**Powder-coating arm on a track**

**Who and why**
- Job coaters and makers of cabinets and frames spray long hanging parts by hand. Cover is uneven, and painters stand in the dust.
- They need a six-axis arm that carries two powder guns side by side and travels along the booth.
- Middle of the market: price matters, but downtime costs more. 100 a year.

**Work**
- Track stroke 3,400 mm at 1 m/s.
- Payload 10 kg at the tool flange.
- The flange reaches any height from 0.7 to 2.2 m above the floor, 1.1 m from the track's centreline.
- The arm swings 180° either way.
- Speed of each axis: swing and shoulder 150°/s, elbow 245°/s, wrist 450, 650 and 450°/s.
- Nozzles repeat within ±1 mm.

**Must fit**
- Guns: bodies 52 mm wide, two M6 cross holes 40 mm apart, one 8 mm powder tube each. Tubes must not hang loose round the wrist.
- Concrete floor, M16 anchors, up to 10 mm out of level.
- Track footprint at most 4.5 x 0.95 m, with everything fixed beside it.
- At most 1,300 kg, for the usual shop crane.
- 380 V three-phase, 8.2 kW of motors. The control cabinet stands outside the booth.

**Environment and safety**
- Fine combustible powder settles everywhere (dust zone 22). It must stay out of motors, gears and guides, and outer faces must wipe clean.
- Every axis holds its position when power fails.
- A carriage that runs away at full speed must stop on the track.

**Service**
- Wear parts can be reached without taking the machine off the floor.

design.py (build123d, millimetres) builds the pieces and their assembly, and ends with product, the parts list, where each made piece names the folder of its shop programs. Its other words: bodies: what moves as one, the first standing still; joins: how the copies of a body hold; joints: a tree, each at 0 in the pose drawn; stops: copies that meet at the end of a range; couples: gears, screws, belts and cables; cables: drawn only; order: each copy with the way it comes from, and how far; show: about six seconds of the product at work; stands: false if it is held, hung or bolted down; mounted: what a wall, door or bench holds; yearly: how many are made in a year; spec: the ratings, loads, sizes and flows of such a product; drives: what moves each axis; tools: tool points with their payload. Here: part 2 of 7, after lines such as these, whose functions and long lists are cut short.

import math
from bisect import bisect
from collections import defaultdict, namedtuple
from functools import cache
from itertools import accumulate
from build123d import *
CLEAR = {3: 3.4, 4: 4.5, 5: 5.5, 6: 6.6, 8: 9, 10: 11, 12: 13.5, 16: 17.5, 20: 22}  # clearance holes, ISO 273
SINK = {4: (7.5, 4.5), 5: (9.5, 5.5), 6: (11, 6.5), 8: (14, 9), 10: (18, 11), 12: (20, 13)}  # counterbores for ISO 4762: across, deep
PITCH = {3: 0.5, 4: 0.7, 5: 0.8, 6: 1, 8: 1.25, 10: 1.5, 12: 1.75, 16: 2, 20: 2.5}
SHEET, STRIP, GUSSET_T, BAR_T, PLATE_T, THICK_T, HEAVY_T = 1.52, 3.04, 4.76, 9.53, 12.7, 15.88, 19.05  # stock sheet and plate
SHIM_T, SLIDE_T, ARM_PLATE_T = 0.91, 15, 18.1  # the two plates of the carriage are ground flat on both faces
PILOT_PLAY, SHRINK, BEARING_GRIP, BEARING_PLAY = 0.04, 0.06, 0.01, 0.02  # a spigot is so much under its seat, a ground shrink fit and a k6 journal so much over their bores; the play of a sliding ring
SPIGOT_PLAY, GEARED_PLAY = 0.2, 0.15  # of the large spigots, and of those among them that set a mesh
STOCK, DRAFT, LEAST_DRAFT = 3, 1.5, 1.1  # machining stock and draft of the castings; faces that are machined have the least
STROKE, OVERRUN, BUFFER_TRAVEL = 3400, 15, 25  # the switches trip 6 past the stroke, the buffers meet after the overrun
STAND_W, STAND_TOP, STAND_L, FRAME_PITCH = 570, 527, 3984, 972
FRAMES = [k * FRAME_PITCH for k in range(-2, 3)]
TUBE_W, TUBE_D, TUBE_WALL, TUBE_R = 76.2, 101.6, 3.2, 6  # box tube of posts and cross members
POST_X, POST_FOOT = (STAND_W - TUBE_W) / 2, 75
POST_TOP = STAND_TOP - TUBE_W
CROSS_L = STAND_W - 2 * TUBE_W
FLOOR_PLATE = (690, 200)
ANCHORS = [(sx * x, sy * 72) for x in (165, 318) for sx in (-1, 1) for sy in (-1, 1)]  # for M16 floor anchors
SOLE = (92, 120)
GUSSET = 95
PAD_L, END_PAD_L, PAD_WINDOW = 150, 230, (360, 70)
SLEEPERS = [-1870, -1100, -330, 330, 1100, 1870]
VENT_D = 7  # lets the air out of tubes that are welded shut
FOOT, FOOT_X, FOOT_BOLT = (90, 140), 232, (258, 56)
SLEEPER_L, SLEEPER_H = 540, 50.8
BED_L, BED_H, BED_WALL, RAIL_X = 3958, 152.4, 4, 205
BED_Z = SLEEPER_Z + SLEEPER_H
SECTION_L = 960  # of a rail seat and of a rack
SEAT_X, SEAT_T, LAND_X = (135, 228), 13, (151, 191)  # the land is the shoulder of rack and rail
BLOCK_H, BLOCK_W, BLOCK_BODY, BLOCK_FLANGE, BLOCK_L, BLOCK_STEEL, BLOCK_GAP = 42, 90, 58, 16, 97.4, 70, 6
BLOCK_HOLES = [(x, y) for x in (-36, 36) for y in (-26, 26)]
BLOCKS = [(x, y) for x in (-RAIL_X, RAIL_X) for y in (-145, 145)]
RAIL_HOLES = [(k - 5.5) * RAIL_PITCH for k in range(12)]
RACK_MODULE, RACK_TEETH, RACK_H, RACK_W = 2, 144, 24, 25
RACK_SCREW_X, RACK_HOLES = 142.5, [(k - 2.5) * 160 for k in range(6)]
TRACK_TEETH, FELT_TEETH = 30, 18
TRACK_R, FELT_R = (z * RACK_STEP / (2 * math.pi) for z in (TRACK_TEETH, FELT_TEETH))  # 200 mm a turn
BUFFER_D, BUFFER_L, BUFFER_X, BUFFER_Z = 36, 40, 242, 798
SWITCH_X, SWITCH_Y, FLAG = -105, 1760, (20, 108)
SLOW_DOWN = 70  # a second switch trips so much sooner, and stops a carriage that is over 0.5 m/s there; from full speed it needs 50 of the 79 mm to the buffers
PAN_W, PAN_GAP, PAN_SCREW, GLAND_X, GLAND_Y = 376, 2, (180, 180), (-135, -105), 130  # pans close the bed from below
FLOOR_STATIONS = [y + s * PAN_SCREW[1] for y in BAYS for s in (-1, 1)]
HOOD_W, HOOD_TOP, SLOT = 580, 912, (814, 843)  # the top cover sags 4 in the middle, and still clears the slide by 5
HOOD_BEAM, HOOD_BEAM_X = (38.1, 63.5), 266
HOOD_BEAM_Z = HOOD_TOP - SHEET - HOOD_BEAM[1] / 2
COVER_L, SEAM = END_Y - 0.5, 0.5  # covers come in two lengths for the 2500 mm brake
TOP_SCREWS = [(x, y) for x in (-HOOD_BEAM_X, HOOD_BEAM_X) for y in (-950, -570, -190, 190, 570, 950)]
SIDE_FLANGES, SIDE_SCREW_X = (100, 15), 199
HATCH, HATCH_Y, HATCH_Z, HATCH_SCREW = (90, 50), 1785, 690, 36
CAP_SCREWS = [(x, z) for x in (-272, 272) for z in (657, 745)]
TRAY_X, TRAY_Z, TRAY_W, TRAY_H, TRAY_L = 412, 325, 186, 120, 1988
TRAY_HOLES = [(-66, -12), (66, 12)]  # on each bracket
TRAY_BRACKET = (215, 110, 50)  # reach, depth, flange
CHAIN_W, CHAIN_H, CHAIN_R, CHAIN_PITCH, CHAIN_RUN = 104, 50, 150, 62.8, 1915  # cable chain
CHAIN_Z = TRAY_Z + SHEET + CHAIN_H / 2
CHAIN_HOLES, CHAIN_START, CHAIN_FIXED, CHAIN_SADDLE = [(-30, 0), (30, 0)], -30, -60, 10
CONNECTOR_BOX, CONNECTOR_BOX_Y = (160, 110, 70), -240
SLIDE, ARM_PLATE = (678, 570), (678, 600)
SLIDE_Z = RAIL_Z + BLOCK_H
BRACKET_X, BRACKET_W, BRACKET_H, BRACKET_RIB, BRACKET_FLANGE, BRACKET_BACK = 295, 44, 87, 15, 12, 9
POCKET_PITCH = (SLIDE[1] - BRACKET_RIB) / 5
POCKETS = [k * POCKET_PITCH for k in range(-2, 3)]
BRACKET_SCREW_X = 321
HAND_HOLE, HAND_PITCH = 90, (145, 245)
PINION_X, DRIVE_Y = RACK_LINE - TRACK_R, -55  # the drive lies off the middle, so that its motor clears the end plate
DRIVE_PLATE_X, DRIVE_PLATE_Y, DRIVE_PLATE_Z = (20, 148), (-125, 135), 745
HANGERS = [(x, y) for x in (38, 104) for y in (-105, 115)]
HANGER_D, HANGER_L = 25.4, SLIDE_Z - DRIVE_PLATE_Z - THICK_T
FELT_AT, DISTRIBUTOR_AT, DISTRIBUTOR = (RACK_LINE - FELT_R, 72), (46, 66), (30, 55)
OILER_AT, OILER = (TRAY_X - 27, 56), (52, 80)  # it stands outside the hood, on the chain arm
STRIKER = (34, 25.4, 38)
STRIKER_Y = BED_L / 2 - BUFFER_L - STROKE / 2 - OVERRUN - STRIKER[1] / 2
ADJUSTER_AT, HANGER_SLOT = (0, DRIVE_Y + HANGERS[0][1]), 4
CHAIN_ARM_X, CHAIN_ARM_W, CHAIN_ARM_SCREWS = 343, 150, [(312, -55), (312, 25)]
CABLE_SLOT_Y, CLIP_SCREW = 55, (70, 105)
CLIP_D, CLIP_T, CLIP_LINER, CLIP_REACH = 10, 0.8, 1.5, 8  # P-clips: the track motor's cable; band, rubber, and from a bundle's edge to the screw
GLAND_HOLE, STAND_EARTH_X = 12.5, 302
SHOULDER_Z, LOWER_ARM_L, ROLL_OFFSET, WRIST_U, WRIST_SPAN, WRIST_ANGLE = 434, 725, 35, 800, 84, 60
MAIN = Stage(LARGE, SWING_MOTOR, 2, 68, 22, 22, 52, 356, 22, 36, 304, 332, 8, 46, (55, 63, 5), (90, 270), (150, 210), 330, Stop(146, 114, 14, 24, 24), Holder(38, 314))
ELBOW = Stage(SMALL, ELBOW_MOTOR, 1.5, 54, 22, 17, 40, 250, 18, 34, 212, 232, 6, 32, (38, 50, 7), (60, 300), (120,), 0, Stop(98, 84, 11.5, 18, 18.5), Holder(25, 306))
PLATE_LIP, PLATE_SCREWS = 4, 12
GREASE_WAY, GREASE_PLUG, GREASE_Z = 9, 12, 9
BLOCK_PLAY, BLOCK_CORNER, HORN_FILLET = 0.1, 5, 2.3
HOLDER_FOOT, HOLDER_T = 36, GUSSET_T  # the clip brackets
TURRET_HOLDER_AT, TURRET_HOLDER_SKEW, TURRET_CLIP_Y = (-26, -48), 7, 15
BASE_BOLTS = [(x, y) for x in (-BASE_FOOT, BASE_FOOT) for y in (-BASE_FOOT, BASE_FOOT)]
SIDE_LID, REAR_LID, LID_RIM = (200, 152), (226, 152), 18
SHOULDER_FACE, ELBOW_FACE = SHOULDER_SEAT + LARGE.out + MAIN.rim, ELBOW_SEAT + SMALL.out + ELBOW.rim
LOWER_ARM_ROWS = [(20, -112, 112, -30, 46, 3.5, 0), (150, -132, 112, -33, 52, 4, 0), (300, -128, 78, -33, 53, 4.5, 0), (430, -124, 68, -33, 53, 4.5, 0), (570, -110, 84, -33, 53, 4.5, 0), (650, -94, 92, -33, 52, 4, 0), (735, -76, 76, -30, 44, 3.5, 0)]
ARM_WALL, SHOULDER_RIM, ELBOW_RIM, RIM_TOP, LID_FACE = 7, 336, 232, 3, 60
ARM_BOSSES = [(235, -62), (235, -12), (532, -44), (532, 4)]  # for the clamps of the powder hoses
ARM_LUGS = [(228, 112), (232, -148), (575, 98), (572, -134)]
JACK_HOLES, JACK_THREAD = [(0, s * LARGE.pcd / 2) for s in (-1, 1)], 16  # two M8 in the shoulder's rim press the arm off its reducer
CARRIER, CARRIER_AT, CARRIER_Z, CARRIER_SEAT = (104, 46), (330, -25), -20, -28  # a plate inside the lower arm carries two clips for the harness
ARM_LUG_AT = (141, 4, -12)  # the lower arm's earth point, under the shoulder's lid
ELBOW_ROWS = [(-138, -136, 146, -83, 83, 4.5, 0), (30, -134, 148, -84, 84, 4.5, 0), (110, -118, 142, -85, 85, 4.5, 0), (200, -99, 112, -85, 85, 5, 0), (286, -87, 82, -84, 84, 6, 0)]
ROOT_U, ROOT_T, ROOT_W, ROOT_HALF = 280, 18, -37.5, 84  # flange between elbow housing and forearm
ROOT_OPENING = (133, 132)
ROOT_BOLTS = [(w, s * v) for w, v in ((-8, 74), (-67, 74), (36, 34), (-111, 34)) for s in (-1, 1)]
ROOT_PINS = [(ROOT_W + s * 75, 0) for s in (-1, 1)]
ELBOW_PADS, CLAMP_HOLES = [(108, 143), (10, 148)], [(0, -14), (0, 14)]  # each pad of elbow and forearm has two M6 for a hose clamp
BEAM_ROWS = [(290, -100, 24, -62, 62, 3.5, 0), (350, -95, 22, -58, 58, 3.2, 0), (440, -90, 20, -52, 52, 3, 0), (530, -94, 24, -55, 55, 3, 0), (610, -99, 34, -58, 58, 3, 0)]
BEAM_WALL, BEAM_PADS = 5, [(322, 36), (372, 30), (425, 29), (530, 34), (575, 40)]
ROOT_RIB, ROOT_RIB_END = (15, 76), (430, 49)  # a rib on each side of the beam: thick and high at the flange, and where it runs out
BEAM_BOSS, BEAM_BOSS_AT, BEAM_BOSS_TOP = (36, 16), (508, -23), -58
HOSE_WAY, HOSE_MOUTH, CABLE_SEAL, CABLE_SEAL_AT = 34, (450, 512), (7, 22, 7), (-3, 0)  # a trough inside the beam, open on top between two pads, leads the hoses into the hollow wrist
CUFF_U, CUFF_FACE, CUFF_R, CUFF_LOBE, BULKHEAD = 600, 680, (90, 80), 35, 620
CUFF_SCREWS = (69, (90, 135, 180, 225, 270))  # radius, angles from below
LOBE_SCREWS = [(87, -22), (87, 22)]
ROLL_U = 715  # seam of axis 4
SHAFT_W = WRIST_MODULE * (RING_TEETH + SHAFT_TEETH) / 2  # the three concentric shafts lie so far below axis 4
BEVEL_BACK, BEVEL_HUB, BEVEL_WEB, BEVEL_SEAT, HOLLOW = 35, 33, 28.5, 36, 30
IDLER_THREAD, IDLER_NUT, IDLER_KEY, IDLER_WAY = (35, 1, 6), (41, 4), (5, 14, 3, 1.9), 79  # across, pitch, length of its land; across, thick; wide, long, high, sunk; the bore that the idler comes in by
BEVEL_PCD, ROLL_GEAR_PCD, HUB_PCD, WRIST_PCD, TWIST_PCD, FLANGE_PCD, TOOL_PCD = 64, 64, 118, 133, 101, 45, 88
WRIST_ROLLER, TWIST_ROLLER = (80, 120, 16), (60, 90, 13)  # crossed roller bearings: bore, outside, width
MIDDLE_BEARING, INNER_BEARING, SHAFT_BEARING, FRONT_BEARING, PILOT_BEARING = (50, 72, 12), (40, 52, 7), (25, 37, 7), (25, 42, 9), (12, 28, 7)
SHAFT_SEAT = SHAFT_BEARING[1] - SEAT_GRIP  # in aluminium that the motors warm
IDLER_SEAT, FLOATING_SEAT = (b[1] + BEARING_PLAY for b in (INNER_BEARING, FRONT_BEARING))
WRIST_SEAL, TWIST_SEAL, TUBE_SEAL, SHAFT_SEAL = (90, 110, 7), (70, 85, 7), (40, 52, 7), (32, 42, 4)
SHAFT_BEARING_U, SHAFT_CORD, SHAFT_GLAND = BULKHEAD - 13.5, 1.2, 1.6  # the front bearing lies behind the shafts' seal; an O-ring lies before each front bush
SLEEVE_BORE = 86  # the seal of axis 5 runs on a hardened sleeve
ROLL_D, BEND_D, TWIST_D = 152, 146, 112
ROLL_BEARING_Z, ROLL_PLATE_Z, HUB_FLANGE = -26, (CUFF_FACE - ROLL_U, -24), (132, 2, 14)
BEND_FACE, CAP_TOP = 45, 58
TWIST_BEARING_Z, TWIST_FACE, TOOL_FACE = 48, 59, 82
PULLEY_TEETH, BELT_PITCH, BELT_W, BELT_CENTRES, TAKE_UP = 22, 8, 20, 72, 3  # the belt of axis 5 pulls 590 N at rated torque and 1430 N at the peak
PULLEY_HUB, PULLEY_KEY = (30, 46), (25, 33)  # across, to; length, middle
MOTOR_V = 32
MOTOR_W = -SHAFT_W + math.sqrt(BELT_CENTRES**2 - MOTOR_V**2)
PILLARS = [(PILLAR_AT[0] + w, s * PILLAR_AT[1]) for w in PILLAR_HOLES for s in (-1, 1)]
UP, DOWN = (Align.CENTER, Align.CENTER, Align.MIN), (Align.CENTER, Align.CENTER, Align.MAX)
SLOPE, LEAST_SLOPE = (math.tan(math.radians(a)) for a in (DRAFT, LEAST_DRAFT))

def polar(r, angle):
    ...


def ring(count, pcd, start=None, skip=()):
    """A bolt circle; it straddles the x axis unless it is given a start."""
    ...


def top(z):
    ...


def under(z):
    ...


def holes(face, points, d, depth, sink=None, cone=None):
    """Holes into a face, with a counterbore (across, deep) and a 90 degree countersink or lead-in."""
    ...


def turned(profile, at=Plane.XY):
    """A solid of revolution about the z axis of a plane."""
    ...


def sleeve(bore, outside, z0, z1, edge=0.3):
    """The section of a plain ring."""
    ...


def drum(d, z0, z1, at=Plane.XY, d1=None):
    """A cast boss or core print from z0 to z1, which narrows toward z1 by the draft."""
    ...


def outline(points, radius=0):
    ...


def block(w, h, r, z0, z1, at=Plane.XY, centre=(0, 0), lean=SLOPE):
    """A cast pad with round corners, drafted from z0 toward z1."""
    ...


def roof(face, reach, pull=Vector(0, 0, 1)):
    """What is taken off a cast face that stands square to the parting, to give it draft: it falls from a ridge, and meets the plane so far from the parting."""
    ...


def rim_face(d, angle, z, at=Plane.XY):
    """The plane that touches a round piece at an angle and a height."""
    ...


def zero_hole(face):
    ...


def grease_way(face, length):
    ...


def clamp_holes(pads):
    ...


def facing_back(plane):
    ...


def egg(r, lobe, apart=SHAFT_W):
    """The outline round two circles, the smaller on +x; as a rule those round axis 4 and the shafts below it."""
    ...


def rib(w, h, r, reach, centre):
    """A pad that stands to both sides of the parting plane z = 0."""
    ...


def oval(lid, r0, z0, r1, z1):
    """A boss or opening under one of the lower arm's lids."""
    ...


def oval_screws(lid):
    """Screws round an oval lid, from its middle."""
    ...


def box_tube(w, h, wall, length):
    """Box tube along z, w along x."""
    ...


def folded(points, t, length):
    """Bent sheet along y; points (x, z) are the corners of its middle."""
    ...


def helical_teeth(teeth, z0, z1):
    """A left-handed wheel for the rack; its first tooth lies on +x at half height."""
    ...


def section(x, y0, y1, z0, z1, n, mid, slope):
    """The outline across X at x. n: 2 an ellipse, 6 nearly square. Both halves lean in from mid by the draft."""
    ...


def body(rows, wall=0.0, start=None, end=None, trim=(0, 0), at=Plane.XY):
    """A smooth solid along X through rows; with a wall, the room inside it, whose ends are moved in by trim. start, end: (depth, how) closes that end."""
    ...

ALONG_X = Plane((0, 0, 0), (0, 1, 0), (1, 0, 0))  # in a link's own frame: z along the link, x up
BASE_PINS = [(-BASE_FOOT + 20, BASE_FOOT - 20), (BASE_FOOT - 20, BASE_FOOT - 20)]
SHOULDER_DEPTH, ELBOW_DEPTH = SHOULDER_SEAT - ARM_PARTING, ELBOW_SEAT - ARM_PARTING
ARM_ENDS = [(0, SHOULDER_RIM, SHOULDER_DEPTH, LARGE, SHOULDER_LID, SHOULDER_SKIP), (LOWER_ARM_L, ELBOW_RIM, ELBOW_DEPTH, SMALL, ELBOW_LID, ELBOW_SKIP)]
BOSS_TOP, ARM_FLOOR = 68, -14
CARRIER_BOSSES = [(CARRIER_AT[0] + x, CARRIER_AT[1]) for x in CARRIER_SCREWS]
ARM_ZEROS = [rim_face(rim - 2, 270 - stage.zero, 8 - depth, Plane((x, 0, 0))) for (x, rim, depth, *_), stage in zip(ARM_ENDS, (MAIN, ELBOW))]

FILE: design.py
@cache
def lower_arm_casting():
    """x runs from the shoulder to the elbow, z out from the robot; parted on z = 0."""
    with BuildPart() as outer:
        add(body(LOWER_ARM_ROWS))
        for x, rim, depth, _, lid, _ in ARM_ENDS:
            add(turned([(0, -depth - STOCK), (rim - 3, -depth - STOCK), (rim, -0.5), (rim, 0.5), (rim - 7, RIM_TOP), (0, RIM_TOP)], Plane((x, 0, 0))))
            add(oval(lid, lid.foot, RIM_TOP - 1, lid.r + 1, LID_FACE + STOCK))
        for x, y in ARM_BOSSES:
            add(drum(40, 42, BOSS_TOP, Plane((x, y, 0)), 24))
        for x, y in ARM_LUGS:
            add(rib(52, 44, 12, 22, (x, y - math.copysign(20, y))))
    with BuildPart() as room:
        add(body(LOWER_ARM_ROWS, ARM_WALL, trim=(50, 30)))
        for x, _, depth, reducer, lid, _ in ARM_ENDS:
            bore = reducer.spigot - 2 * STOCK
            add(turned([(0, -depth - 30), (bore - 3, -depth - 30), (bore, -depth - STOCK), (bore, ARM_FLOOR, 3), (0, ARM_FLOOR)], Plane((x, 0, 0))))
            add(oval(lid, lid.foot - 13, ARM_FLOOR - 4, lid.r - LID_RIM + 2, LID_FACE - 8))
            add(oval(lid, lid.r - LID_RIM + 3, LID_FACE - 20, lid.r - LID_RIM + 1.5, LID_FACE + 30))
        for x, y, z in [*((*p, CARRIER_Z) for p in CARRIER_BOSSES), ARM_LUG_AT]:
            add(drum(20, -30, z, Plane((x, y, 0)), 16), mode=Mode.SUBTRACT)
    return outer.part, room.part


def make_lower_arm():
    outer, room = lower_arm_casting()
    with BuildPart() as arm:
        add(outer)
        add(room, mode=Mode.SUBTRACT)
        for x, rim, depth, reducer, lid, skip in ARM_ENDS:
            seat, bolts = under(-depth), [(x + u, v) for u, v in ring(reducer.count, reducer.pcd, skip=skip)]
            holes(seat.offset(10), [(x, 0)], rim + 4, 10)
            holes(seat, [(x, 0)], reducer.spigot, reducer.spigot_l + 1, cone=reducer.spigot + 2)
            holes(top(LID_FACE), bolts, CLEAR[reducer.screw], 120, sink=(SINK[reducer.screw][0], LID_FACE - RIM_TOP + SINK[reducer.screw][1]))
            add(oval(lid, lid.r + 5, LID_FACE, lid.r + 5, LID_FACE + 10), mode=Mode.SUBTRACT)
            holes(top(LID_FACE), [(lid.x + u, lid.y + v) for u, v in oval_screws(lid)], 5, 13)
        holes(top(RIM_TOP), JACK_HOLES, 8, RIM_TOP + SHOULDER_DEPTH, sink=(CLEAR[8], RIM_TOP + SHOULDER_DEPTH - JACK_THREAD))
        holes(top(BOSS_TOP), ARM_BOSSES, 8, 14)
        clamp_holes((x, y + 2) for x, y in ARM_LUGS if y > 0)
        holes(top(ARM_LUG_AT[2]), [ARM_LUG_AT[:2]], 5, 11)
        holes(under(CARRIER_SEAT - 8), [(x, -y) for x, y in CARRIER_BOSSES], CLEAR[5], CARRIER_Z - CARRIER_SEAT + 9, sink=(SINK[5][0], 8))
        for face in ARM_ZEROS:
            zero_hole(face)
    return arm.part


ELBOW_HALF = -ELBOW_FACE
ROOT_FACE = ALONG_X.offset(ROOT_U)
ELBOW_PORT_SCREWS = ring(8, ELBOW.pcd)


@cache
def elbow_casting():
    """x runs along the forearm, y up, z along the elbow's axis; parted on z = 0."""
    barrel = dict(start=(138, "z"))
    with BuildPart() as outer:
        add(body(ELBOW_ROWS, **barrel))
        add(roof(ROOT_FACE.offset(STOCK), ROOT_HALF), mode=Mode.SUBTRACT)
        for s in (-1, 1):
            add(drum(ELBOW.d + 2, s * 30, s * (ELBOW_HALF + STOCK)))
        for x, y in ELBOW_PADS:
            add(rib(44, 20, 6, 26, (x, y - 2)))
    with BuildPart() as room:
        add(body(ELBOW_ROWS, ARM_WALL, trim=(0, ROOT_T + 10), **barrel))
        for s in (-1, 1):
            add(drum(ELBOW.spigot - 2 * STOCK + 2, s * 20, s * (ELBOW_HALF + 30)))
        with BuildSketch(ROOT_FACE.offset(-ROOT_T - 12)):
            with Locations((ROOT_W + ROLL_OFFSET, 0)):
                RectangleRounded(*ROOT_OPENING, 12)
        extrude(amount=ROOT_T + 50)
    return outer.part, room.part


def make_elbow_housing():
    outer, room = elbow_casting()
    with BuildPart() as housing:
        add(outer)
        add(room, mode=Mode.SUBTRACT)
        for face in (under(-ELBOW_HALF), top(ELBOW_HALF)):
            holes(face.offset(10), [(0, 0)], ELBOW.d + 4, 10)
            holes(face, [(0, 0)], ELBOW.spigot, 20, cone=ELBOW.spigot + 2)
        holes(under(-ELBOW_HALF), ring(PLATE_SCREWS, ELBOW.pcd), ELBOW.screw, 18)
        holes(top(ELBOW_HALF), ELBOW_PORT_SCREWS, 5, 12)
        holes(ROOT_FACE.offset(10), [(0, 0)], 260, 10)
        holes(ROOT_FACE, [(w + ROLL_OFFSET, v) for w, v in ROOT_BOLTS], 8, 17)
        holes(ROOT_FACE, [(w + ROLL_OFFSET, v) for w, v in ROOT_PINS], 6.02, 12)
        clamp_holes((x, y + 8) for x, y in ELBOW_PADS)
    return housing.part


CUFF_PLANE = Plane((CUFF_FACE, 0, 0), (0, -1, 0), (1, 0, 0))  # x down, toward the shafts
CUFF_POINTS = [polar(CUFF_SCREWS[0], a) for a in CUFF_SCREWS[1]]
CUFF_PINS = [polar(CUFF_SCREWS[0], a) for a in (-55, 55)]
GEAR_ROOM = (56, 23)  # radii round the ring gears and round the pinions
# the screw heads behind flange and cuff bear on seats that a disc cutter faces from the side: its centre, and the way in
ROOT_DISC, CUFF_DISC = 63, 80
ROOT_WAYS = [(0, -math.copysign(1, v)) if abs(v) > ROOT_HALF - 20 else (math.copysign(1, ROOT_W - w), 0) for w, v in ROOT_BOLTS]
ROOT_SEATS = [((w - a * (ROOT_DISC / 2 - 8.5), v - b * (ROOT_DISC / 2 - 8.5)), (a, b)) for (w, v), (a, b) in zip(ROOT_BOLTS, ROOT_WAYS)]
CUFF_SEATS = [(polar(CUFF_SCREWS[0] + CUFF_DISC / 2 - 6.5, a), polar(-1, a)) for a in CUFF_SCREWS[1]]


CUFF_NIPPLE = rim_face(sum(CUFF_R) - 2, 247.5, (BULKHEAD - CUFF_FACE) / 2, CUFF_PLANE)
CUFF_OUTLET = rim_face(2 * (SHAFT_W + CUFF_LOBE), 0, (BULKHEAD - CUFF_FACE) / 2, CUFF_PLANE)
HUB_WAY = (MOTOR_W, -MOTOR_V), PULLEY_HUB[0] + 2 * TAKE_UP  # in the flange, as seen from behind, for the hub of the twist motor's pulley


def trough(width, start, end):
    """Round below axis 4, and open upward."""
    with BuildPart(mode=Mode.PRIVATE) as way:
        with BuildSketch(ALONG_X.offset(start)):
            with Locations((CUFF_R[1] / 2, 0)):
                SlotCenterToCenter(CUFF_R[1], width)
        extrude(amount=end - start)
    return way.part


@cache
def forearm_casting():
    """x is axis 4, y up; parted on z = 0."""
    flange = (ROOT_W - ROOT_HALF, ROOT_W + ROOT_HALF, -ROOT_HALF, ROOT_HALF, 6, 0)
    with BuildPart() as outer:
        add(body(BEAM_ROWS))
        add(Solid.make_loft([section(u, *flange, SLOPE) for u in (ROOT_U - 6, ROOT_U + ROOT_T + 5)], ruled=True)
            - roof(facing_back(ROOT_FACE.offset(-STOCK)), ROOT_HALF) - roof(ROOT_FACE.offset(ROOT_T + 2), ROOT_HALF))
        add(Solid.make_loft([(CUFF_PLANE.offset(u - CUFF_FACE) * egg(r, CUFF_LOBE)).outer_wire() for u, r in zip((CUFF_U - 5, CUFF_FACE + 6), CUFF_R)], ruled=True)
            - roof(facing_back(ALONG_X.offset(CUFF_U - 2)), CUFF_R[0]) - roof(CUFF_PLANE.offset(STOCK), CUFF_R[0]))
        for u, w in BEAM_PADS:
            add(rib(26, 24, 6, 24, (u, w - 12)))
        (thick, high), (end, low), start = ROOT_RIB, ROOT_RIB_END, ROOT_U + ROOT_T
        taper = Plane.XZ.offset(-ROOT_W) * outline([(start, -high), (end, -low), (end, low), (start, high)]).face()
        add(rib(2 * (end - start), thick, 3, high + 1, ((start + end) / 2, ROOT_W)) & extrude(taper, thick, both=True, mode=Mode.PRIVATE))
        add(block(*BEAM_BOSS, 7.5, BEAM_BOSS_TOP + 7, BEAM_BOSS_TOP, centre=BEAM_BOSS_AT))
    with BuildPart() as room:
        add(body(BEAM_ROWS, BEAM_WALL, trim=(ROOT_T - 8, BEAM_ROWS[-1][0] - CUFF_U - 4)))
        add(trough(HOSE_WAY + 2 * BEAM_WALL, HOSE_MOUTH[0] - BEAM_WALL - 2, BULKHEAD) - trough(HOSE_WAY, HOSE_MOUTH[0], CUFF_U - 2), mode=Mode.SUBTRACT)
        with BuildSketch(Plane.XZ.offset(-5)):
            with Locations((sum(HOSE_MOUTH) / 2, 0)):
                SlotOverall(HOSE_MOUTH[1] - HOSE_MOUTH[0] - 2, HOSE_WAY - 2)
        extrude(amount=-50)
        with BuildSketch(ROOT_FACE.offset(-35)):
            with Locations((-14, 0)):
                RectangleRounded(50, 70, 22)
        extrude(amount=ROOT_T + 45)
        add(turned([(0, CUFF_U - 6), (HOSE_WAY - 2, CUFF_U - 6), (HOSE_WAY - 2, CUFF_U + 5), (44, CUFF_U + 9), (44, BULKHEAD + 14), (0, BULKHEAD + 14)], ALONG_X))
        with Locations(ALONG_X.offset(CUFF_U - 6) * Pos(-SHAFT_W, 0)):
            Cylinder(13.5, 40, align=UP)
        extrude(CUFF_PLANE.offset(BULKHEAD + STOCK - CUFF_FACE) * egg(*GEAR_ROOM), CUFF_FACE - BULKHEAD + 35, (1, 0, 0))
    return outer.part, room.part


def make_forearm():
    outer, room = forearm_casting()
    rear, floor = Plane((ROOT_U, 0, 0), (0, 1, 0), (-1, 0, 0)), CUFF_PLANE.offset(BULKHEAD - CUFF_FACE)
    with BuildPart() as arm:
        add(outer)
        add(room, mode=Mode.SUBTRACT)
        holes(rear.offset(10), [(ROOT_W, 0)], 260, 10)
        holes(rear, [(-SHAFT_W, 0)], 33, ROOT_T + 6, sink=(SHAFT_SEAT, SHAFT_BEARING[2]))
        holes(rear, ROOT_BOLTS, CLEAR[8], ROOT_T + 1)
        holes(rear.offset(-ROOT_T), [at for at, _ in ROOT_SEATS], ROOT_DISC, 6)
        holes(rear, PILLARS, 6, 16)
        holes(rear, HUB_WAY[:1], HUB_WAY[1], ROOT_T + 6)
        holes(ALONG_X.offset(HOSE_MOUTH[0]), [CABLE_SEAL_AT], *CABLE_SEAL[1:])
        holes(rear, ROOT_PINS, 5.98, 10)
        holes(CUFF_PLANE.offset(10), [(0, 0)], 260, 10)
        extrude(floor * egg(GEAR_ROOM[0] - 1, GEAR_ROOM[1] - 1), STOCK + 1, (1, 0, 0), mode=Mode.SUBTRACT)
        holes(floor, [(SHAFT_W, 0)], 33, BULKHEAD - CUFF_U, sink=(FLOATING_SEAT, BULKHEAD - SHAFT_BEARING_U + 0.5))
        holes(floor, [(0, 0)], TUBE_SEAL[1], TUBE_SEAL[2])
        holes(CUFF_PLANE, CUFF_POINTS, CLEAR[6], CUFF_FACE - CUFF_U + 1, sink=(9, 45))
        holes(CUFF_PLANE.offset(CUFF_U - CUFF_FACE), [at for at, _ in CUFF_SEATS], CUFF_DISC, 6)
        holes(CUFF_PLANE, LOBE_SCREWS, 6, 14)
        holes(CUFF_PLANE, CUFF_PINS, 5.98, 10)
        clamp_holes(BEAM_PADS)
        grease_way(CUFF_NIPPLE, 32)
        grease_way(CUFF_OUTLET, 17)
    return arm.part


SLANT = Vector(*polar(1, -WRIST_ANGLE))  # axis 5
BEND_AXIS = Plane((0, 0, 0), Vector(*polar(1, 270 - WRIST_ANGLE)), SLANT)  # from where it meets axis 4; x toward the inside of the bend
ROLL_AXIS = Plane((ROLL_U - WRIST_U, 0, 0), (0, -1, 0), (1, 0, 0))  # from its seam
CAP_SCREWS_5 = ring(8, WRIST_PCD)
ROLL_NIPPLE, BEND_NIPPLE = rim_face(ROLL_D - 4, 180, 28, ROLL_AXIS), top(TWIST_D / 2 + 1)
ROLL_OUTLET, BEND_OUTLET = rim_face(ROLL_D - 4, 0, 28, ROLL_AXIS), rim_face(TWIST_D + 2, 240, 0)


def elbow_bend(d, radius):
    """A round section swept from axis 4 to axis 5."""
    back = radius * math.tan(math.radians(WRIST_ANGLE / 2))
    return Solid.revolve((ALONG_X.offset(-back) * Circle(d / 2)).face(), WRIST_ANGLE, Axis((-back, -radius, 0), (0, 0, -1))), back


@cache
def roll_housing_casting():
    """The origin is where axes 4 and 5 meet; parted on z = 0."""
    (bend, back), (hollow, short) = elbow_bend(BEND_D - 2, 76), elbow_bend(116, 62)
    seam = ROLL_U - WRIST_U
    with BuildPart() as outer:
        add(bend)
        add(turned([(0, seam - 6), (ROLL_D - 2, seam - 6), (ROLL_D - 2, seam + 16), (BEND_D, 1 - back), (0, 1 - back)], ALONG_X) - roof(facing_back(ALONG_X.offset(seam + 1 - STOCK)), ROLL_D / 2))
        add(turned([(0, back - 6), (BEND_D - 6, back - 6), (BEND_D, back - 3), (BEND_D, BEND_FACE + 6), (0, BEND_FACE + 6)], BEND_AXIS) - roof(BEND_AXIS.offset(BEND_FACE + STOCK), BEND_D / 2))
    with BuildPart() as room:
        add(hollow)
        with Locations(BEND_AXIS.offset(BEVEL_BACK - 7)):
            Box(300, 300, 100, align=UP, mode=Mode.SUBTRACT)
        add(turned([(0, seam - 37), (104, seam - 35), (104, seam + 32), (114, seam + 42), (114, 2 - short), (0, 2 - short)], ALONG_X))
        add(turned([(0, 18), (104, 18), (104, BEND_FACE + 35), (0, BEND_FACE + 37)], BEND_AXIS))
    return outer.part, room.part


def make_roll_housing():
    outer, room = roll_housing_casting()
    rear, front = Plane((ROLL_U + 1 - WRIST_U, 0, 0), (0, -1, 0), (-1, 0, 0)), BEND_AXIS.offset(BEND_FACE)
    with BuildPart() as housing:
        add(outer)
        add(room, mode=Mode.SUBTRACT)
        holes(rear.offset(10), [(0, 0)], ROLL_D + 4, 10)
        holes(rear, [(0, 0)], HUB_FLANGE[0], HUB_FLANGE[2] - 1, cone=HUB_FLANGE[0] + 1)
        holes(rear.offset(1 - HUB_FLANGE[2]), ring(8, HUB_PCD), 5, 13)
        holes(front.offset(10), [(0, 0)], BEND_D + 2, 10)
        holes(front, [(0, 0)], WRIST_SEAL[1], BEND_FACE - BEVEL_BACK + 8, sink=(WRIST_ROLLER[1], BEND_FACE - BEVEL_BACK), cone=WRIST_ROLLER[1] + 1)
        holes(front, CAP_SCREWS_5, 5, 12)
        for face in (ROLL_NIPPLE, ROLL_OUTLET):
            grease_way(face, 26)
        zero_hole(rim_face(ROLL_D - 2, 270, 8, ROLL_AXIS))
    return housing.part


NECK_AXIS = Plane(SLANT * -WRIST_SPAN, BEND_AXIS.x_dir, SLANT)  # axis 5 as the bend housing sees it
NECK_SHOULDER = BEVEL_BACK + WRIST_ROLLER[2]


@cache
def bend_housing_casting():
    """The origin is where axes 5 and 6 meet; parted on z = 0."""
    tip, journal = WRIST_ROLLER[0] + 4, WRIST_SEAL[0] + 2 * STOCK
    with BuildPart() as outer:
        add(turned([(0, -1), (TWIST_D, -1), (TWIST_D, TWIST_FACE + 6), (0, TWIST_FACE + 6)], ALONG_X) - roof(ALONG_X.offset(TWIST_FACE + STOCK), TWIST_D / 2))
        Sphere(TWIST_D / 2 + 1)
        add(turned([(0, CAP_TOP - 8), (TWIST_D, CAP_TOP - 8), (TWIST_D, WRIST_SPAN), (0, WRIST_SPAN)], NECK_AXIS))
        add(roof(facing_back(NECK_AXIS.offset(CAP_TOP + 1 - STOCK)), TWIST_D / 2), mode=Mode.SUBTRACT)
        add(turned([(0, BEVEL_BACK - 6), (tip, BEVEL_BACK - 6), (journal, NECK_SHOULDER - STOCK), (journal, CAP_TOP + 2), (0, CAP_TOP + 2)], NECK_AXIS) - roof(facing_back(NECK_AXIS.offset(BEVEL_BACK - STOCK)), journal / 2))
    with BuildPart() as room:
        Sphere(46)
        add(turned([(64, CAP_TOP - 1), (100, CAP_TOP - 1), (100, CAP_TOP + 17)], NECK_AXIS), mode=Mode.SUBTRACT)
        add(turned([(0, -1), (76, -1), (76, TWIST_FACE + 35), (0, TWIST_FACE + 36)], ALONG_X))
        with Locations(NECK_AXIS.offset(CAP_TOP - 1)):
            Box(300, 300, 100, align=DOWN, mode=Mode.SUBTRACT)
        add(turned([(0, -1), (42, 0), (42, CAP_TOP + 5), (0, CAP_TOP + 5)], NECK_AXIS))
    return outer.part, room.part


def make_bend_housing():
    outer, room = bend_housing_casting()
    front, end = ALONG_X.offset(TWIST_FACE), facing_back(NECK_AXIS.offset(BEVEL_BACK + 0.2))
    with BuildPart() as housing:
        add(outer)
        add(room, mode=Mode.SUBTRACT)
        add(turned([(0, 20), (0, BEVEL_BACK + 0.2), (WRIST_ROLLER[0] - 1, BEVEL_BACK + 0.2), (WRIST_ROLLER[0], BEVEL_BACK + 0.7), (WRIST_ROLLER[0], NECK_SHOULDER), (SLEEVE_BORE + SHRINK, NECK_SHOULDER),
                    (SLEEVE_BORE + SHRINK, CAP_TOP + 1), (200, CAP_TOP + 1), (200, 20)], NECK_AXIS), mode=Mode.SUBTRACT)
        holes(end, [(0, 0)], 49, CAP_TOP - BEVEL_BACK, sink=(IDLER_SEAT, WRIST_SPAN - BEVEL_HUB - BEVEL_BACK - 0.2))
        holes(end, ring(8, BEVEL_PCD), 4, 12)
        holes(front.offset(10), [(0, 0)], TWIST_D + 2, 10)
        holes(front, [(0, 0)], 82, TWIST_FACE - TWIST_BEARING_Z + 2, sink=(TWIST_ROLLER[1], TWIST_FACE - TWIST_BEARING_Z), cone=TWIST_ROLLER[1] + 1)
        holes(front, [(0, 0)], IDLER_WAY, TWIST_FACE + 1)
        holes(front, ring(8, TWIST_PCD), 4, 11)
        for face in (BEND_NIPPLE, BEND_OUTLET):
            grease_way(face, 17)
        zero_hole(rim_face(TWIST_D, 270, CAP_TOP + 8, NECK_AXIS))
    return housing.part


# ================================================================ stand
def plate(size, t, radius=0):
    """A flat blank on z = 0."""
    with BuildPart(mode=Mode.PRIVATE) as blank:
        with BuildSketch():
            RectangleRounded(*size, radius) if radius else Rectangle(*size)
        extrude(amount=t)
    return blank.part

def vent(h, wall, along=0):
    holes(Plane((0, -h / 2, along), (1, 0, 0), (0, -1, 0)), [(0, 0)], VENT_D, wall)


STUD_D, STUD_L, STUD_HEAD = 20, 80, 40


def make_floor_plate():
    with BuildPart() as floor:
        add(plate(FLOOR_PLATE, HEAVY_T, 15))
        holes(top(HEAVY_T), ANCHORS, 20, HEAVY_T)
        holes(under(0), [(-POST_X, 0), (POST_X, 0)], CLEAR[STUD_D], HEAVY_T, cone=STUD_HEAD + 1)
    return floor.part


def make_sole():
    """To level, the stud's two nuts are jammed together and turned with a spanner, then run back against plate and sole."""
    with BuildPart() as sole:
        add(plate(SOLE, HEAVY_T, 4))
        holes(top(HEAVY_T), [(0, 0)], STUD_D, HEAVY_T)
    return sole.part


def make_post():
    with BuildPart() as post:
        add(box_tube(TUBE_W, TUBE_D, TUBE_WALL, POST_TOP - POST_FOOT))
        holes(Plane((0, TUBE_D / 2, 0), (1, 0, 0), (0, 1, 0)), [(0, 0)], VENT_D, TUBE_WALL)
    return post.part


def make_cross_member():
    with BuildPart() as cross:
        add(box_tube(TUBE_D, TUBE_W, TUBE_WALL, CROSS_L))
        vent(TUBE_W, TUBE_WALL)
    return cross.part


def make_stand_beam():
    with BuildPart() as beam:
        add(box_tube(TUBE_W, TUBE_W, TUBE_WALL, STAND_L))
        vent(TUBE_W, TUBE_WALL, FRAME_PITCH / 2)
    return beam.part


def make_beam_cap():
    with BuildPart() as cap:
        add(plate((TUBE_W - 2, TUBE_W - 2), STRIP, TUBE_R - 1))
    return cap.part


def make_gusset():
    with BuildPart() as gusset:
        with BuildSketch():
            add(outline([(8, 0), (GUSSET, 0), (GUSSET, 10), (10, GUSSET), (0, GUSSET), (0, 8)]))  # the corner is snipped for the seam
        extrude(amount=GUSSET_T)
    return gusset.part


FOOT_BOLTS = [(sx * FOOT_BOLT[0], sy * FOOT_BOLT[1]) for sx in (-1, 1) for sy in (-1, 1)]


def pad(length):
    with BuildPart() as seat:
        add(plate((STAND_W - 8, length), THICK_T, 4))
        with BuildSketch():
            RectangleRounded(*PAD_WINDOW, 20)
        extrude(amount=THICK_T, mode=Mode.SUBTRACT)
        holes(top(THICK_T), FOOT_BOLTS, 12, THICK_T)
    return seat.part


def make_pad():
    return pad(PAD_L)


def make_end_pad():
    return pad(END_PAD_L)


TRAY_BRACKET_PATH = [(TRAY_BRACKET[2] / 2, -GUSSET_T / 2), (-TRAY_BRACKET[2] / 2, -GUSSET_T / 2), (-TRAY_BRACKET[2] / 2, -TRAY_BRACKET[1])]
TRAY_BRACKET_X = STAND_W / 2 + TRAY_BRACKET[0] / 2
TRAY_BRACKET_HOLES = [(-y, TRAY_X + x - TRAY_BRACKET_X) for x, y in TRAY_HOLES]


def make_tray_bracket():
    """y runs out from the post; the tray lies on z = 0."""
    reach, depth, _ = TRAY_BRACKET
    with BuildPart() as bracket:
        add(folded(TRAY_BRACKET_PATH, GUSSET_T, reach))
        with BuildSketch(Plane.YZ):
            add(outline([(-reach / 2 + 28, -depth), (reach / 2, -depth), (reach / 2, -32), (reach / 2 - 60, -32)]))
        extrude(amount=-50, mode=Mode.SUBTRACT)
        holes(top(0), [*TRAY_BRACKET_HOLES, (0, STAND_EARTH_X - TRAY_BRACKET_X)], 5, GUSSET_T)
    return bracket.part


# ================================================================ bed
def foot_blank(t):
    with BuildPart() as foot:
        add(plate(FOOT, t, 4))
        holes(top(t), [(FOOT_BOLT[0] - FOOT_X, s * FOOT_BOLT[1]) for s in (-1, 1)], CLEAR[12], t)
    return foot.part


def make_bed_foot():
    return foot_blank(THICK_T)


def make_shim():
    """Each is picked from a set to fill the gap under its foot, so that the bolts don't bend the bed; this is the middle size."""
    return foot_blank(SHIM_T)


def make_sleeper():
    with BuildPart() as sleeper:
        add(box_tube(TUBE_W, SLEEPER_H, TUBE_WALL, SLEEPER_L))
    return sleeper.part


BEAM_L, BEAM_Z = BED_L - 2 * PLATE_T, BED_Z + BED_H / 2
BEAM_END_HOLES, PLUG_HOLES = [(x, y) for x in (-18, 18) for y in (-50, 50)], [(0, -14), (0, 14)]


def make_bed_beam():
    with BuildPart() as beam:
        add(box_tube(TUBE_W, BED_H, BED_WALL, BEAM_L))
        vent(BED_H, BED_WALL)
        holes(Plane((0, -BED_H / 2, 0), (1, 0, 0), (0, -1, 0)), [(RAIL_X - x, y) for x in (PAN_SCREW[0], SIDE_SCREW_X) for y in FLOOR_STATIONS], 4, BED_WALL)
    return beam.part


def make_bed_beam_end():
    with BuildPart() as plug:
        add(plate((TUBE_W - 2, BED_H - 2), PLATE_T, TUBE_R - 1))
        holes(top(PLATE_T), BEAM_END_HOLES, 8, PLATE_T)
    return plug.part


PAN_SCREWS = [(sx * PAN_SCREW[0], sy * PAN_SCREW[1]) for sx in (-1, 1) for sy in (-1, 1)]
GLANDS = [(x, s * GLAND_Y) for x in GLAND_X for s in (-1, 1)]
BED_FLOOR = (SLEEPERS[-1] + TUBE_W / 2, BED_L / 2)  # from y, to y


def pan(span, glands=()):
    """It keeps powder and fingers from the rack, and comes off for work on the drive."""
    with BuildPart() as sheet:
        add(plate((PAN_W, span - TUBE_W - 2 * PAN_GAP), SHEET, 4))
        holes(top(SHEET), PAN_SCREWS, CLEAR[4], SHEET)
        if glands:
            holes(top(SHEET), glands, GLAND_HOLE, SHEET)
    return sheet.part


def make_pan():
    return pan(SLEEPERS[1] - SLEEPERS[0])


def make_middle_pan():
    return pan(SLEEPERS[3] - SLEEPERS[2], GLANDS)


def make_bed_floor():
    with BuildPart() as strip:
        add(plate((PAN_W, BED_FLOOR[1] - BED_FLOOR[0]), STRIP, 3))
    return strip.part


def make_rail_seat():
    with BuildPart() as seat:
        for (x0, x1), high in ((SEAT_X, SEAT_T), (LAND_X, THICK_T - 0.5)):
            with Locations(((x0 + x1) / 2, 0, 0)):
                Box(x1 - x0, SECTION_L, high, align=UP)
        holes(top(SEAT_T), [(RAIL_X, y) for y in RAIL_HOLES], 8, SEAT_T)
        holes(top(SEAT_T), [(RACK_SCREW_X, y) for y in RACK_HOLES], 6, SEAT_T)
    return seat.part


END_PLATE = (HOOD_W - 12, HOOD_TOP - 5 - BED_Z)
END_PLATE_Z = BED_Z + END_PLATE[1] / 2
END_PLATE_WINDOW = (260, 210)
BUFFERS = [(s * BUFFER_X, BUFFER_Z - END_PLATE_Z) for s in (-1, 1)]
BED_END_SCREWS = [(s * RAIL_X + x, BEAM_Z - END_PLATE_Z + y) for s in (-1, 1) for x, y in BEAM_END_HOLES]
HOOD_END_SCREWS = [(s * HOOD_BEAM_X + x, HOOD_BEAM_Z - END_PLATE_Z + y) for s in (-1, 1) for x, y in PLUG_HOLES]


def make_end_plate():
    """Each buffer puts 13 kN into it if the carriage runs in at full speed."""
    with BuildPart() as end:
        add(plate(END_PLATE, THICK_T, 3))
        with BuildSketch():
            RectangleRounded(*END_PLATE_WINDOW, 30)
        extrude(amount=THICK_T, mode=Mode.SUBTRACT)
        holes(top(THICK_T), BUFFERS, 8, THICK_T)
        holes(top(THICK_T), [(x, z - END_PLATE_Z) for x, z in CAP_SCREWS], 6, THICK_T)
        holes(top(THICK_T), BED_END_SCREWS + HOOD_END_SCREWS, CLEAR[8], THICK_T, cone=18.2)
    return end.part


SWITCH_ARM_X = (-150, -88)


def make_switch_plate():
    with BuildPart() as holder:
        with Locations((sum(SWITCH_ARM_X) / 2, 0)):
            add(plate((SWITCH_ARM_X[1] - SWITCH_ARM_X[0], 190), STRIP, 4))
        holes(top(STRIP), [(-RACK_SCREW_X, y) for y in RACK_HOLES[2:4]], CLEAR[6], STRIP)
        holes(top(STRIP), [(SWITCH_X, y) for y in (-SLOW_DOWN, 0, SLOW_DOWN)], 12.5, STRIP)
    return holder.part


# ================================================================ hood and tray
SKIN_X = (HOOD_W - SHEET) / 2


def make_hood_beam():
    with BuildPart() as beam:
        add(box_tube(*HOOD_BEAM, BED_WALL, BEAM_L))
        stations = sorted({s * (COVER_L / 2 + SEAM) + y for s in (-1, 1) for _, y in TOP_SCREWS})
        holes(Plane((0, HOOD_BEAM[1] / 2, 0), (0, 0, 1), (0, 1, 0)), [(y, 0) for y in stations], 4, BED_WALL)
        vent(HOOD_BEAM[1], BED_WALL)
    return beam.part


def make_hood_beam_end():
    with BuildPart() as plug:
        add(plate((HOOD_BEAM[0] - 2, HOOD_BEAM[1] - 2), PLATE_T, TUBE_R - 1))
        holes(top(PLATE_T), PLUG_HOLES, 8, PLATE_T)
    return plug.part


TOP_COVER_PATH = [(-SKIN_X, SLOT[1] - HOOD_TOP), (-SKIN_X, -SHEET / 2), (SKIN_X, -SHEET / 2), (SKIN_X, SLOT[1] - HOOD_TOP)]


def make_top_cover():
    with BuildPart() as cover:
        add(folded(TOP_COVER_PATH, SHEET, COVER_L))
        holes(top(0), TOP_SCREWS, CLEAR[4], SHEET)
    return cover.part


SIDE_H = SLOT[0] - BED_Z
SIDE_COVER_PATH = [(HOOD_W / 2 - SIDE_FLANGES[0], -SHEET / 2), (SKIN_X, -SHEET / 2), (SKIN_X, SIDE_H - SHEET / 2), (HOOD_W / 2 - SIDE_FLANGES[1], SIDE_H - SHEET / 2)]
COVER_Y = COVER_L / 2 + SEAM
HATCH_OPENING, CLINCH_HOLE = (56, 34), 4.2


def side_cover(hand):
    """Its lower flange is screwed under the bed beam. The hatch lies toward the end of the track: +y for hand 1."""
    wall = Plane((HOOD_W / 2, hand * (HATCH_Y - COVER_Y), HATCH_Z - BED_Z), (0, 1, 0), (1, 0, 0))
    with BuildPart() as cover:
        add(folded(SIDE_COVER_PATH, SHEET, COVER_L))
        with Locations((0, hand * COVER_L / 2, 0)):  # the flanges stop short of the end plate
            Box(END_PLATE[0] + 1, 2 * THICK_T + 2, 2 * SIDE_H, mode=Mode.SUBTRACT)
        with Locations([(0, hand * (y - COVER_Y), 0) for y in SLEEPERS[3:]]):
            Box(SLEEPER_L + 2 * PAN_GAP, TUBE_W + 2 * PAN_GAP, 4 * SHEET, mode=Mode.SUBTRACT)
        holes(top(0), [(SIDE_SCREW_X, hand * (y - COVER_Y)) for y in FLOOR_STATIONS if y > 0], CLEAR[5], SHEET)
        with BuildSketch(wall):
            RectangleRounded(*HATCH_OPENING, 8)
        extrude(amount=-SHEET, mode=Mode.SUBTRACT)
        holes(wall, [(-HATCH_SCREW, 0), (HATCH_SCREW, 0)], CLINCH_HOLE, SHEET)
    return cover.part


def make_left_side_cover():
    return side_cover(1)


def make_right_side_cover():
    return side_cover(-1)


def make_hatch():
    with BuildPart() as hatch:
        add(plate(HATCH, SHEET, 8))
        holes(top(SHEET), [(-HATCH_SCREW, 0), (HATCH_SCREW, 0)], CLEAR[3], SHEET)
    return hatch.part


CAP_SIZE, CAP_Z = (HOOD_W, HOOD_TOP - BED_Z), (HOOD_TOP + BED_Z) / 2


def make_end_cap():
    with BuildPart() as cap:
        add(plate(CAP_SIZE, STRIP, 3))
        holes(top(STRIP), [(x, z - CAP_Z) for x, z in CAP_SCREWS], CLEAR[6], STRIP)
    return cap.part


TRAY_PATH = [(s * (TRAY_W - SHEET) / 2, z) for s in (-1, 1) for z in (TRAY_H, SHEET / 2)[::-s]]
TRAY_Y = TRAY_L / 2 + SEAM
TRAY_SCREWS = [(x, frame + y - TRAY_Y) for frame in FRAMES[2:] for x, y in TRAY_HOLES if frame + y > 0]
TRAY_SLOTS, TRAY_SLOT = [(k - 3) * 300 for k in range(7)], (60, 16, 75)  # length, width, height
ANCHOR_HOLES = [(x, abs(y) - TRAY_Y) for x, _ in CHAIN_HOLES for y in (CHAIN_FIXED, CONNECTOR_BOX_Y)]


def make_tray():
    with BuildPart() as tray:
        add(folded(TRAY_PATH, SHEET, TRAY_L))
        holes(top(SHEET), TRAY_SCREWS + ANCHOR_HOLES, CLEAR[6], SHEET)
        with BuildSketch(Plane.YZ):
            with Locations([(y, TRAY_SLOT[2]) for y in TRAY_SLOTS]):
                SlotOverall(*TRAY_SLOT[:2])
        extrude(amount=TRAY_W, both=True, mode=Mode.SUBTRACT)
    return tray.part


# ================================================================ carriage
BRACKET_SCREWS = [(s * BRACKET_SCREW_X, y) for s in (-1, 1) for y in POCKETS]
BLOCK_SCREWS = [(x + u, y + v) for x, y in BLOCKS for u, v in BLOCK_HOLES]
STRIKERS = [(sx * BUFFER_X, sy * STRIKER_Y) for sx in (-1, 1) for sy in (-1, 1)]
STRIKER_HOLES, FLAG_HOLES, ADJUSTER_HOLES = [(-8, 0), (8, 0)], [(0, -40), (0, 40)], [(0, -14), (0, 14)]
SLIDE_WINDOWS = [((130, 90), (-60, 175)), ((100, 80), (-75, -180)), ((70, 150), (-35, 40)), ((56, 56), (DISTRIBUTOR_AT[0], DRIVE_Y + DISTRIBUTOR_AT[1]))]
SLIDE_HANGERS = [(x, DRIVE_Y + y) for x, y in HANGERS]
SLIDE_NOTCH = (HOOD_W + 8, SLIDE[1] / 2 + STROKE / 2 + OVERRUN + BUFFER_TRAVEL - BED_L / 2)  # leaves the buffers their travel
CABLE_SLOT, NOTCH_FILL = (149, 24), 74  # the filling's length, from the slide's edge to inside the hood
DATUM_PINS = [(x - BLOCK_W / 2 - 3, y + s * 15) for x, y in BLOCKS if x > 0 for s in (-1, 1)]  # the blocks of the reference rail lie against these
STRIKER_PINS = [(x + math.copysign(4, x), y - math.copysign(STRIKER[1] / 2 + 6, y)) for x, y in STRIKERS]  # these take the buffers' blow


def make_slide():
    with BuildPart() as slide:
        add(plate(SLIDE, SLIDE_T, 4))
        with BuildSketch():
            for size, at in SLIDE_WINDOWS:
                with Locations(at):
                    RectangleRounded(*size, 20)
            with Locations((SLIDE[0] / 2, CABLE_SLOT_Y)):  # the track motor's cable lies in here as it passes the hood
                RectangleRounded(2 * CABLE_SLOT[0], CABLE_SLOT[1], 10)
            with Locations((0, -SLIDE[1] / 2), (0, SLIDE[1] / 2)):
                RectangleRounded(SLIDE_NOTCH[0], 2 * SLIDE_NOTCH[1], 6)
            with Locations(SLIDE_HANGERS):  # for setting the mesh
                SlotCenterToCenter(HANGER_SLOT, CLEAR[10] + 0.5)
        extrude(amount=SLIDE_T, mode=Mode.SUBTRACT)
        holes(top(SLIDE_T), BLOCK_SCREWS, CLEAR[10], SLIDE_T)
        holes(top(SLIDE_T), DATUM_PINS, 5.98, SLIDE_T)
        holes(top(SLIDE_T), STRIKER_PINS, 11.98, SLIDE_T)
        holes(under(0), BRACKET_SCREWS, CLEAR[8], SLIDE_T, cone=18.2)
        holes(top(SLIDE_T), CHAIN_ARM_SCREWS, 8, SLIDE_T)
        holes(top(SLIDE_T), [CLIP_SCREW], 5, SLIDE_T)
        holes(top(SLIDE_T), [(x + u, y + v) for x, y in STRIKERS for u, v in STRIKER_HOLES], CLEAR[8], SLIDE_T)
        small = [(SWITCH_X + u, v) for u, v in FLAG_HOLES] + [(ADJUSTER_AT[0] + u, ADJUSTER_AT[1] + v) for u, v in ADJUSTER_HOLES]
        holes(top(SLIDE_T), small, CLEAR[6], SLIDE_T)
    return slide.part


def make_notch_filling():
    """Slit from below, it is put round the track motor's cable and the oil line, and closes the slide's notch flush."""
    with BuildPart() as filling:
        add(plate((NOTCH_FILL, CABLE_SLOT[1]), SLIDE_T))
        for y, d in ((0, CLIP_D), (OIL_LANE - CABLE_SLOT_Y, 4)):  # both lie 8 above the slide's underside
            holes(ALONG_X.offset(NOTCH_FILL / 2), [(y, 8)], d + 0.2, NOTCH_FILL)
            with Locations((0, y, 0)):
                Box(NOTCH_FILL, 0.5, 8, align=UP, mode=Mode.SUBTRACT)
    return filling.part


POCKET = (POCKET_PITCH - BRACKET_RIB, BRACKET_H - 2 * BRACKET_FLANGE, 9)


def make_side_bracket():
    """x along the track, y up, the ribs face +z."""
    with BuildPart() as bracket:
        Box(SLIDE[1], BRACKET_H, BRACKET_W, align=UP)
        with BuildSketch(top(BRACKET_W)):
            with Locations([(x, 0) for x in POCKETS]):
                RectangleRounded(*POCKET)
        extrude(amount=BRACKET_BACK - BRACKET_W, mode=Mode.SUBTRACT)
        for s in (-1, 1):
            holes(Plane((0, s * BRACKET_H / 2, BRACKET_SCREW_X - BRACKET_X), (1, 0, 0), (0, s, 0)), [(x, 0) for x in POCKETS], 8, BRACKET_FLANGE)
    return bracket.part


def make_arm_plate():
    with BuildPart() as table:
        add(plate(ARM_PLATE, ARM_PLATE_T, 4))
        with BuildSketch():
            with GridLocations(*HAND_PITCH, 3, 3):
                Circle(HAND_HOLE / 2)
        extrude(amount=ARM_PLATE_T, mode=Mode.SUBTRACT)
        holes(top(ARM_PLATE_T), BRACKET_SCREWS, CLEAR[8], ARM_PLATE_T, cone=18.2)
        holes(top(ARM_PLATE_T), BASE_BOLTS, 16, ARM_PLATE_T)
        holes(top(ARM_PLATE_T), BASE_PINS, 11.98, ARM_PLATE_T)
    return table.part


GEARBOX, GEARBOX_H, GEARBOX_SPIGOT, GEARBOX_PCD, GEARBOX_SHAFT, GEARBOX_INPUT = 90, 128, 80, 100, 22, (72, 85)  # input: below the flange, out from the axis
GEARBOX_SCREWS = [(PINION_X + x, y) for x, y in ring(4, GEARBOX_PCD)]


def make_drive_plate():
    with BuildPart() as carrier:
        with Locations((sum(DRIVE_PLATE_X) / 2, sum(DRIVE_PLATE_Y) / 2)):
            Box(DRIVE_PLATE_X[1] - DRIVE_PLATE_X[0], DRIVE_PLATE_Y[1] - DRIVE_PLATE_Y[0], THICK_T, align=UP)
        holes(top(THICK_T), [(PINION_X, 0)], GEARBOX_SPIGOT, THICK_T)
        holes(top(THICK_T), GEARBOX_SCREWS, CLEAR[6], THICK_T, sink=SINK[6])
        holes(top(THICK_T), HANGERS + [FELT_AT, DISTRIBUTOR_AT], 10, THICK_T)
    return carrier.part


HANGER = sleeve(CLEAR[10], HANGER_D, 0, HANGER_L, 0.5)


def make_hanger():
    return revolved(HANGER)


def make_striker():
    with BuildPart() as striker:
        Box(*STRIKER, align=DOWN)
        holes(top(0), STRIKER_HOLES, 8, 20)
    return striker.part


def make_flag():
    with BuildPart() as flag:
        add(plate(FLAG, BAR_T, 3))
        holes(top(BAR_T), FLAG_HOLES, 6, BAR_T)
    return flag.part


ADJUSTER, ADJUSTER_SCREW_Z = (19.05, 44, 32), -22


def make_adjusting_block():
    with BuildPart() as adjuster:
        Box(*ADJUSTER, align=DOWN)
        holes(top(0), ADJUSTER_HOLES, 6, 18)
        holes(Plane((ADJUSTER[0] / 2, 0, ADJUSTER_SCREW_Z), (0, 1, 0), (1, 0, 0)), [(0, 0)], 8, ADJUSTER[0])
    return adjuster.part


CHAIN_TOP = CHAIN_Z + 2 * CHAIN_R + CHAIN_H / 2 + CHAIN_SADDLE
CHAIN_ARM_PATH = [(297, SLIDE_Z - GUSSET_T / 2), (CHAIN_ARM_X, SLIDE_Z - GUSSET_T / 2), (CHAIN_ARM_X, CHAIN_TOP + GUSSET_T / 2), (TRAY_X + 50, CHAIN_TOP + GUSSET_T / 2)]
CHAIN_END = -30  # the chain's moving end, from the middle of the carriage


def make_chain_arm():
    with BuildPart() as arm:
        add(folded(CHAIN_ARM_PATH, GUSSET_T, CHAIN_ARM_W))
        holes(top(SLIDE_Z), CHAIN_ARM_SCREWS, CLEAR[8], GUSSET_T)
        holes(top(CHAIN_TOP + GUSSET_T), [(TRAY_X + x, y) for x, y in CHAIN_HOLES], CLEAR[6], GUSSET_T)
        holes(top(CHAIN_TOP + GUSSET_T), [OILER_AT], 10, GUSSET_T)
    return arm.part


def keyway(bore, key, z0, z1):
    """DIN 6885 keyway on +x."""
    with Locations((0, 0, z0)):
        Box(bore / 2 + KEY_RISE[key] + 0.2, key, z1 - z0, align=(Align.MIN, Align.CENTER, Align.MIN), mode=Mode.SUBTRACT)


KEY_RISE = {4: 1.6, 5: 2.1, 6: 2.6, 8: 3.1}
TRACK_HUB = (46, -13.5)
TRACK_PINION = [(GEARBOX_SHAFT, TRACK_HUB[1], 0.5), (*TRACK_HUB, 0.5), (TRACK_HUB[0], 0), (2 * (TRACK_R + RACK_MODULE), 0), (2 * (TRACK_R + RACK_MODULE), RACK_H), (GEARBOX_SHAFT, RACK_H, 0.5)]


def make_track_pinion():
    with BuildPart() as pinion:
        add(helical_teeth(TRACK_TEETH, 0, RACK_H))
        add(turned([(0, TRACK_HUB[1]), (*TRACK_HUB, 0.5), (TRACK_HUB[0], 0), (0, 0)]))
        add(turned([(0, TRACK_HUB[1]), (GEARBOX_SHAFT + 1, TRACK_HUB[1]), (GEARBOX_SHAFT, TRACK_HUB[1] + 0.5), (GEARBOX_SHAFT, RACK_H - 0.5), (GEARBOX_SHAFT + 1, RACK_H), (0, RACK_H)]), mode=Mode.SUBTRACT)
        keyway(GEARBOX_SHAFT, 6, TRACK_HUB[1], RACK_H)
        holes(ALONG_X.offset(TRACK_HUB[0] / 2), [(0, TRACK_HUB[1] / 2)], 6, TRACK_HUB[0] / 2 - 11)
    return pinion.part


def make_pinion_washer():
    """It takes the thrust of the helical teeth."""
    with BuildPart() as washer:
        Cylinder(18, GUSSET_T, align=UP)
        holes(top(GUSSET_T), [(0, 0)], CLEAR[8], GUSSET_T)
    return washer.part

# ================================================================ drives of axes 1 to 3
def revolved(profile):
    with BuildPart() as piece:
        add(turned(profile))
    return piece.part


def centres(stage):
    return stage.module * (stage.wheel + stage.pinion) / 2


def motor_screws(motor, x=0):
    return [(x + u, v) for u, v in ring(4, motor.pcd)]


def gear_plate_section(stage):
    """z = 0 is the face of the reducer's carrier; the motor sits on top."""
    _, seat, width = stage.seal
    return [(stage.tube, stage.thick, 0.5), (stage.tube, stage.pocket + width, 0.3), (seat, stage.pocket + width), (seat, stage.pocket, 0.5),
            (wheel_room(stage), stage.pocket), (wheel_room(stage), 0, 0.5), (stage.reducer.lip + GEARED_PLAY, 0), (stage.reducer.lip + GEARED_PLAY, -PLATE_LIP, 0.5),
            (stage.d, -PLATE_LIP, 1), (stage.d, stage.rim, 1), (stage.spigot - SPIGOT_PLAY, stage.rim), (stage.spigot - SPIGOT_PLAY, stage.thick, 1)]


def wheel_room(stage):
    return stage.module * (stage.wheel + 2) + 4


def bolt_depth(reducer):
    return 2 * reducer.bolt + 3 * PITCH[reducer.bolt]


def block_outline(stage, less=0.0, beyond=0.0):
    """A stop block on +x, or its pocket, which runs out beyond the rim."""
    stop = stage.stop
    with BuildSketch(mode=Mode.PRIVATE) as shape:
        with Locations((stop.back + less, 0)):
            RectangleRounded(stage.d / 2, stop.length - 2 * less, BLOCK_CORNER + 10 * less, align=(Align.MIN, Align.CENTER))
        Circle(stage.d / 2 + beyond, mode=Mode.INTERSECT)
    return shape.face()


def block_screws(stage):
    return [polar(stage.pcd / 2, s * 180 / PLATE_SCREWS) for s in (-1, 1)]


def holder_face(stage):
    """From the axis to the face that the clip lies on."""
    return stage.holder.bundle / 2 + CLIP_LINER + CLIP_T


def holder_middle(stage):
    return (stage.holder.bundle / 2 + CLIP_REACH - 2) / 2


def holder_screws(stage):
    """As the bracket sees them."""
    return [(holder_face(stage) + HOLDER_FOOT - 10, s * 11) for s in (-1, 1)]


def holder_foot(stage):
    """Where the bracket stands on its gear plate."""
    turn, spot = (TURRET_HOLDER_SKEW, TURRET_HOLDER_AT) if stage is MAIN else (90, (0, holder_middle(stage)))
    return Rot(0, 0, turn) * Pos(*spot, stage.thick)


def plate_rim(stage, angle):
    return rim_face(stage.d, angle, GREASE_Z)
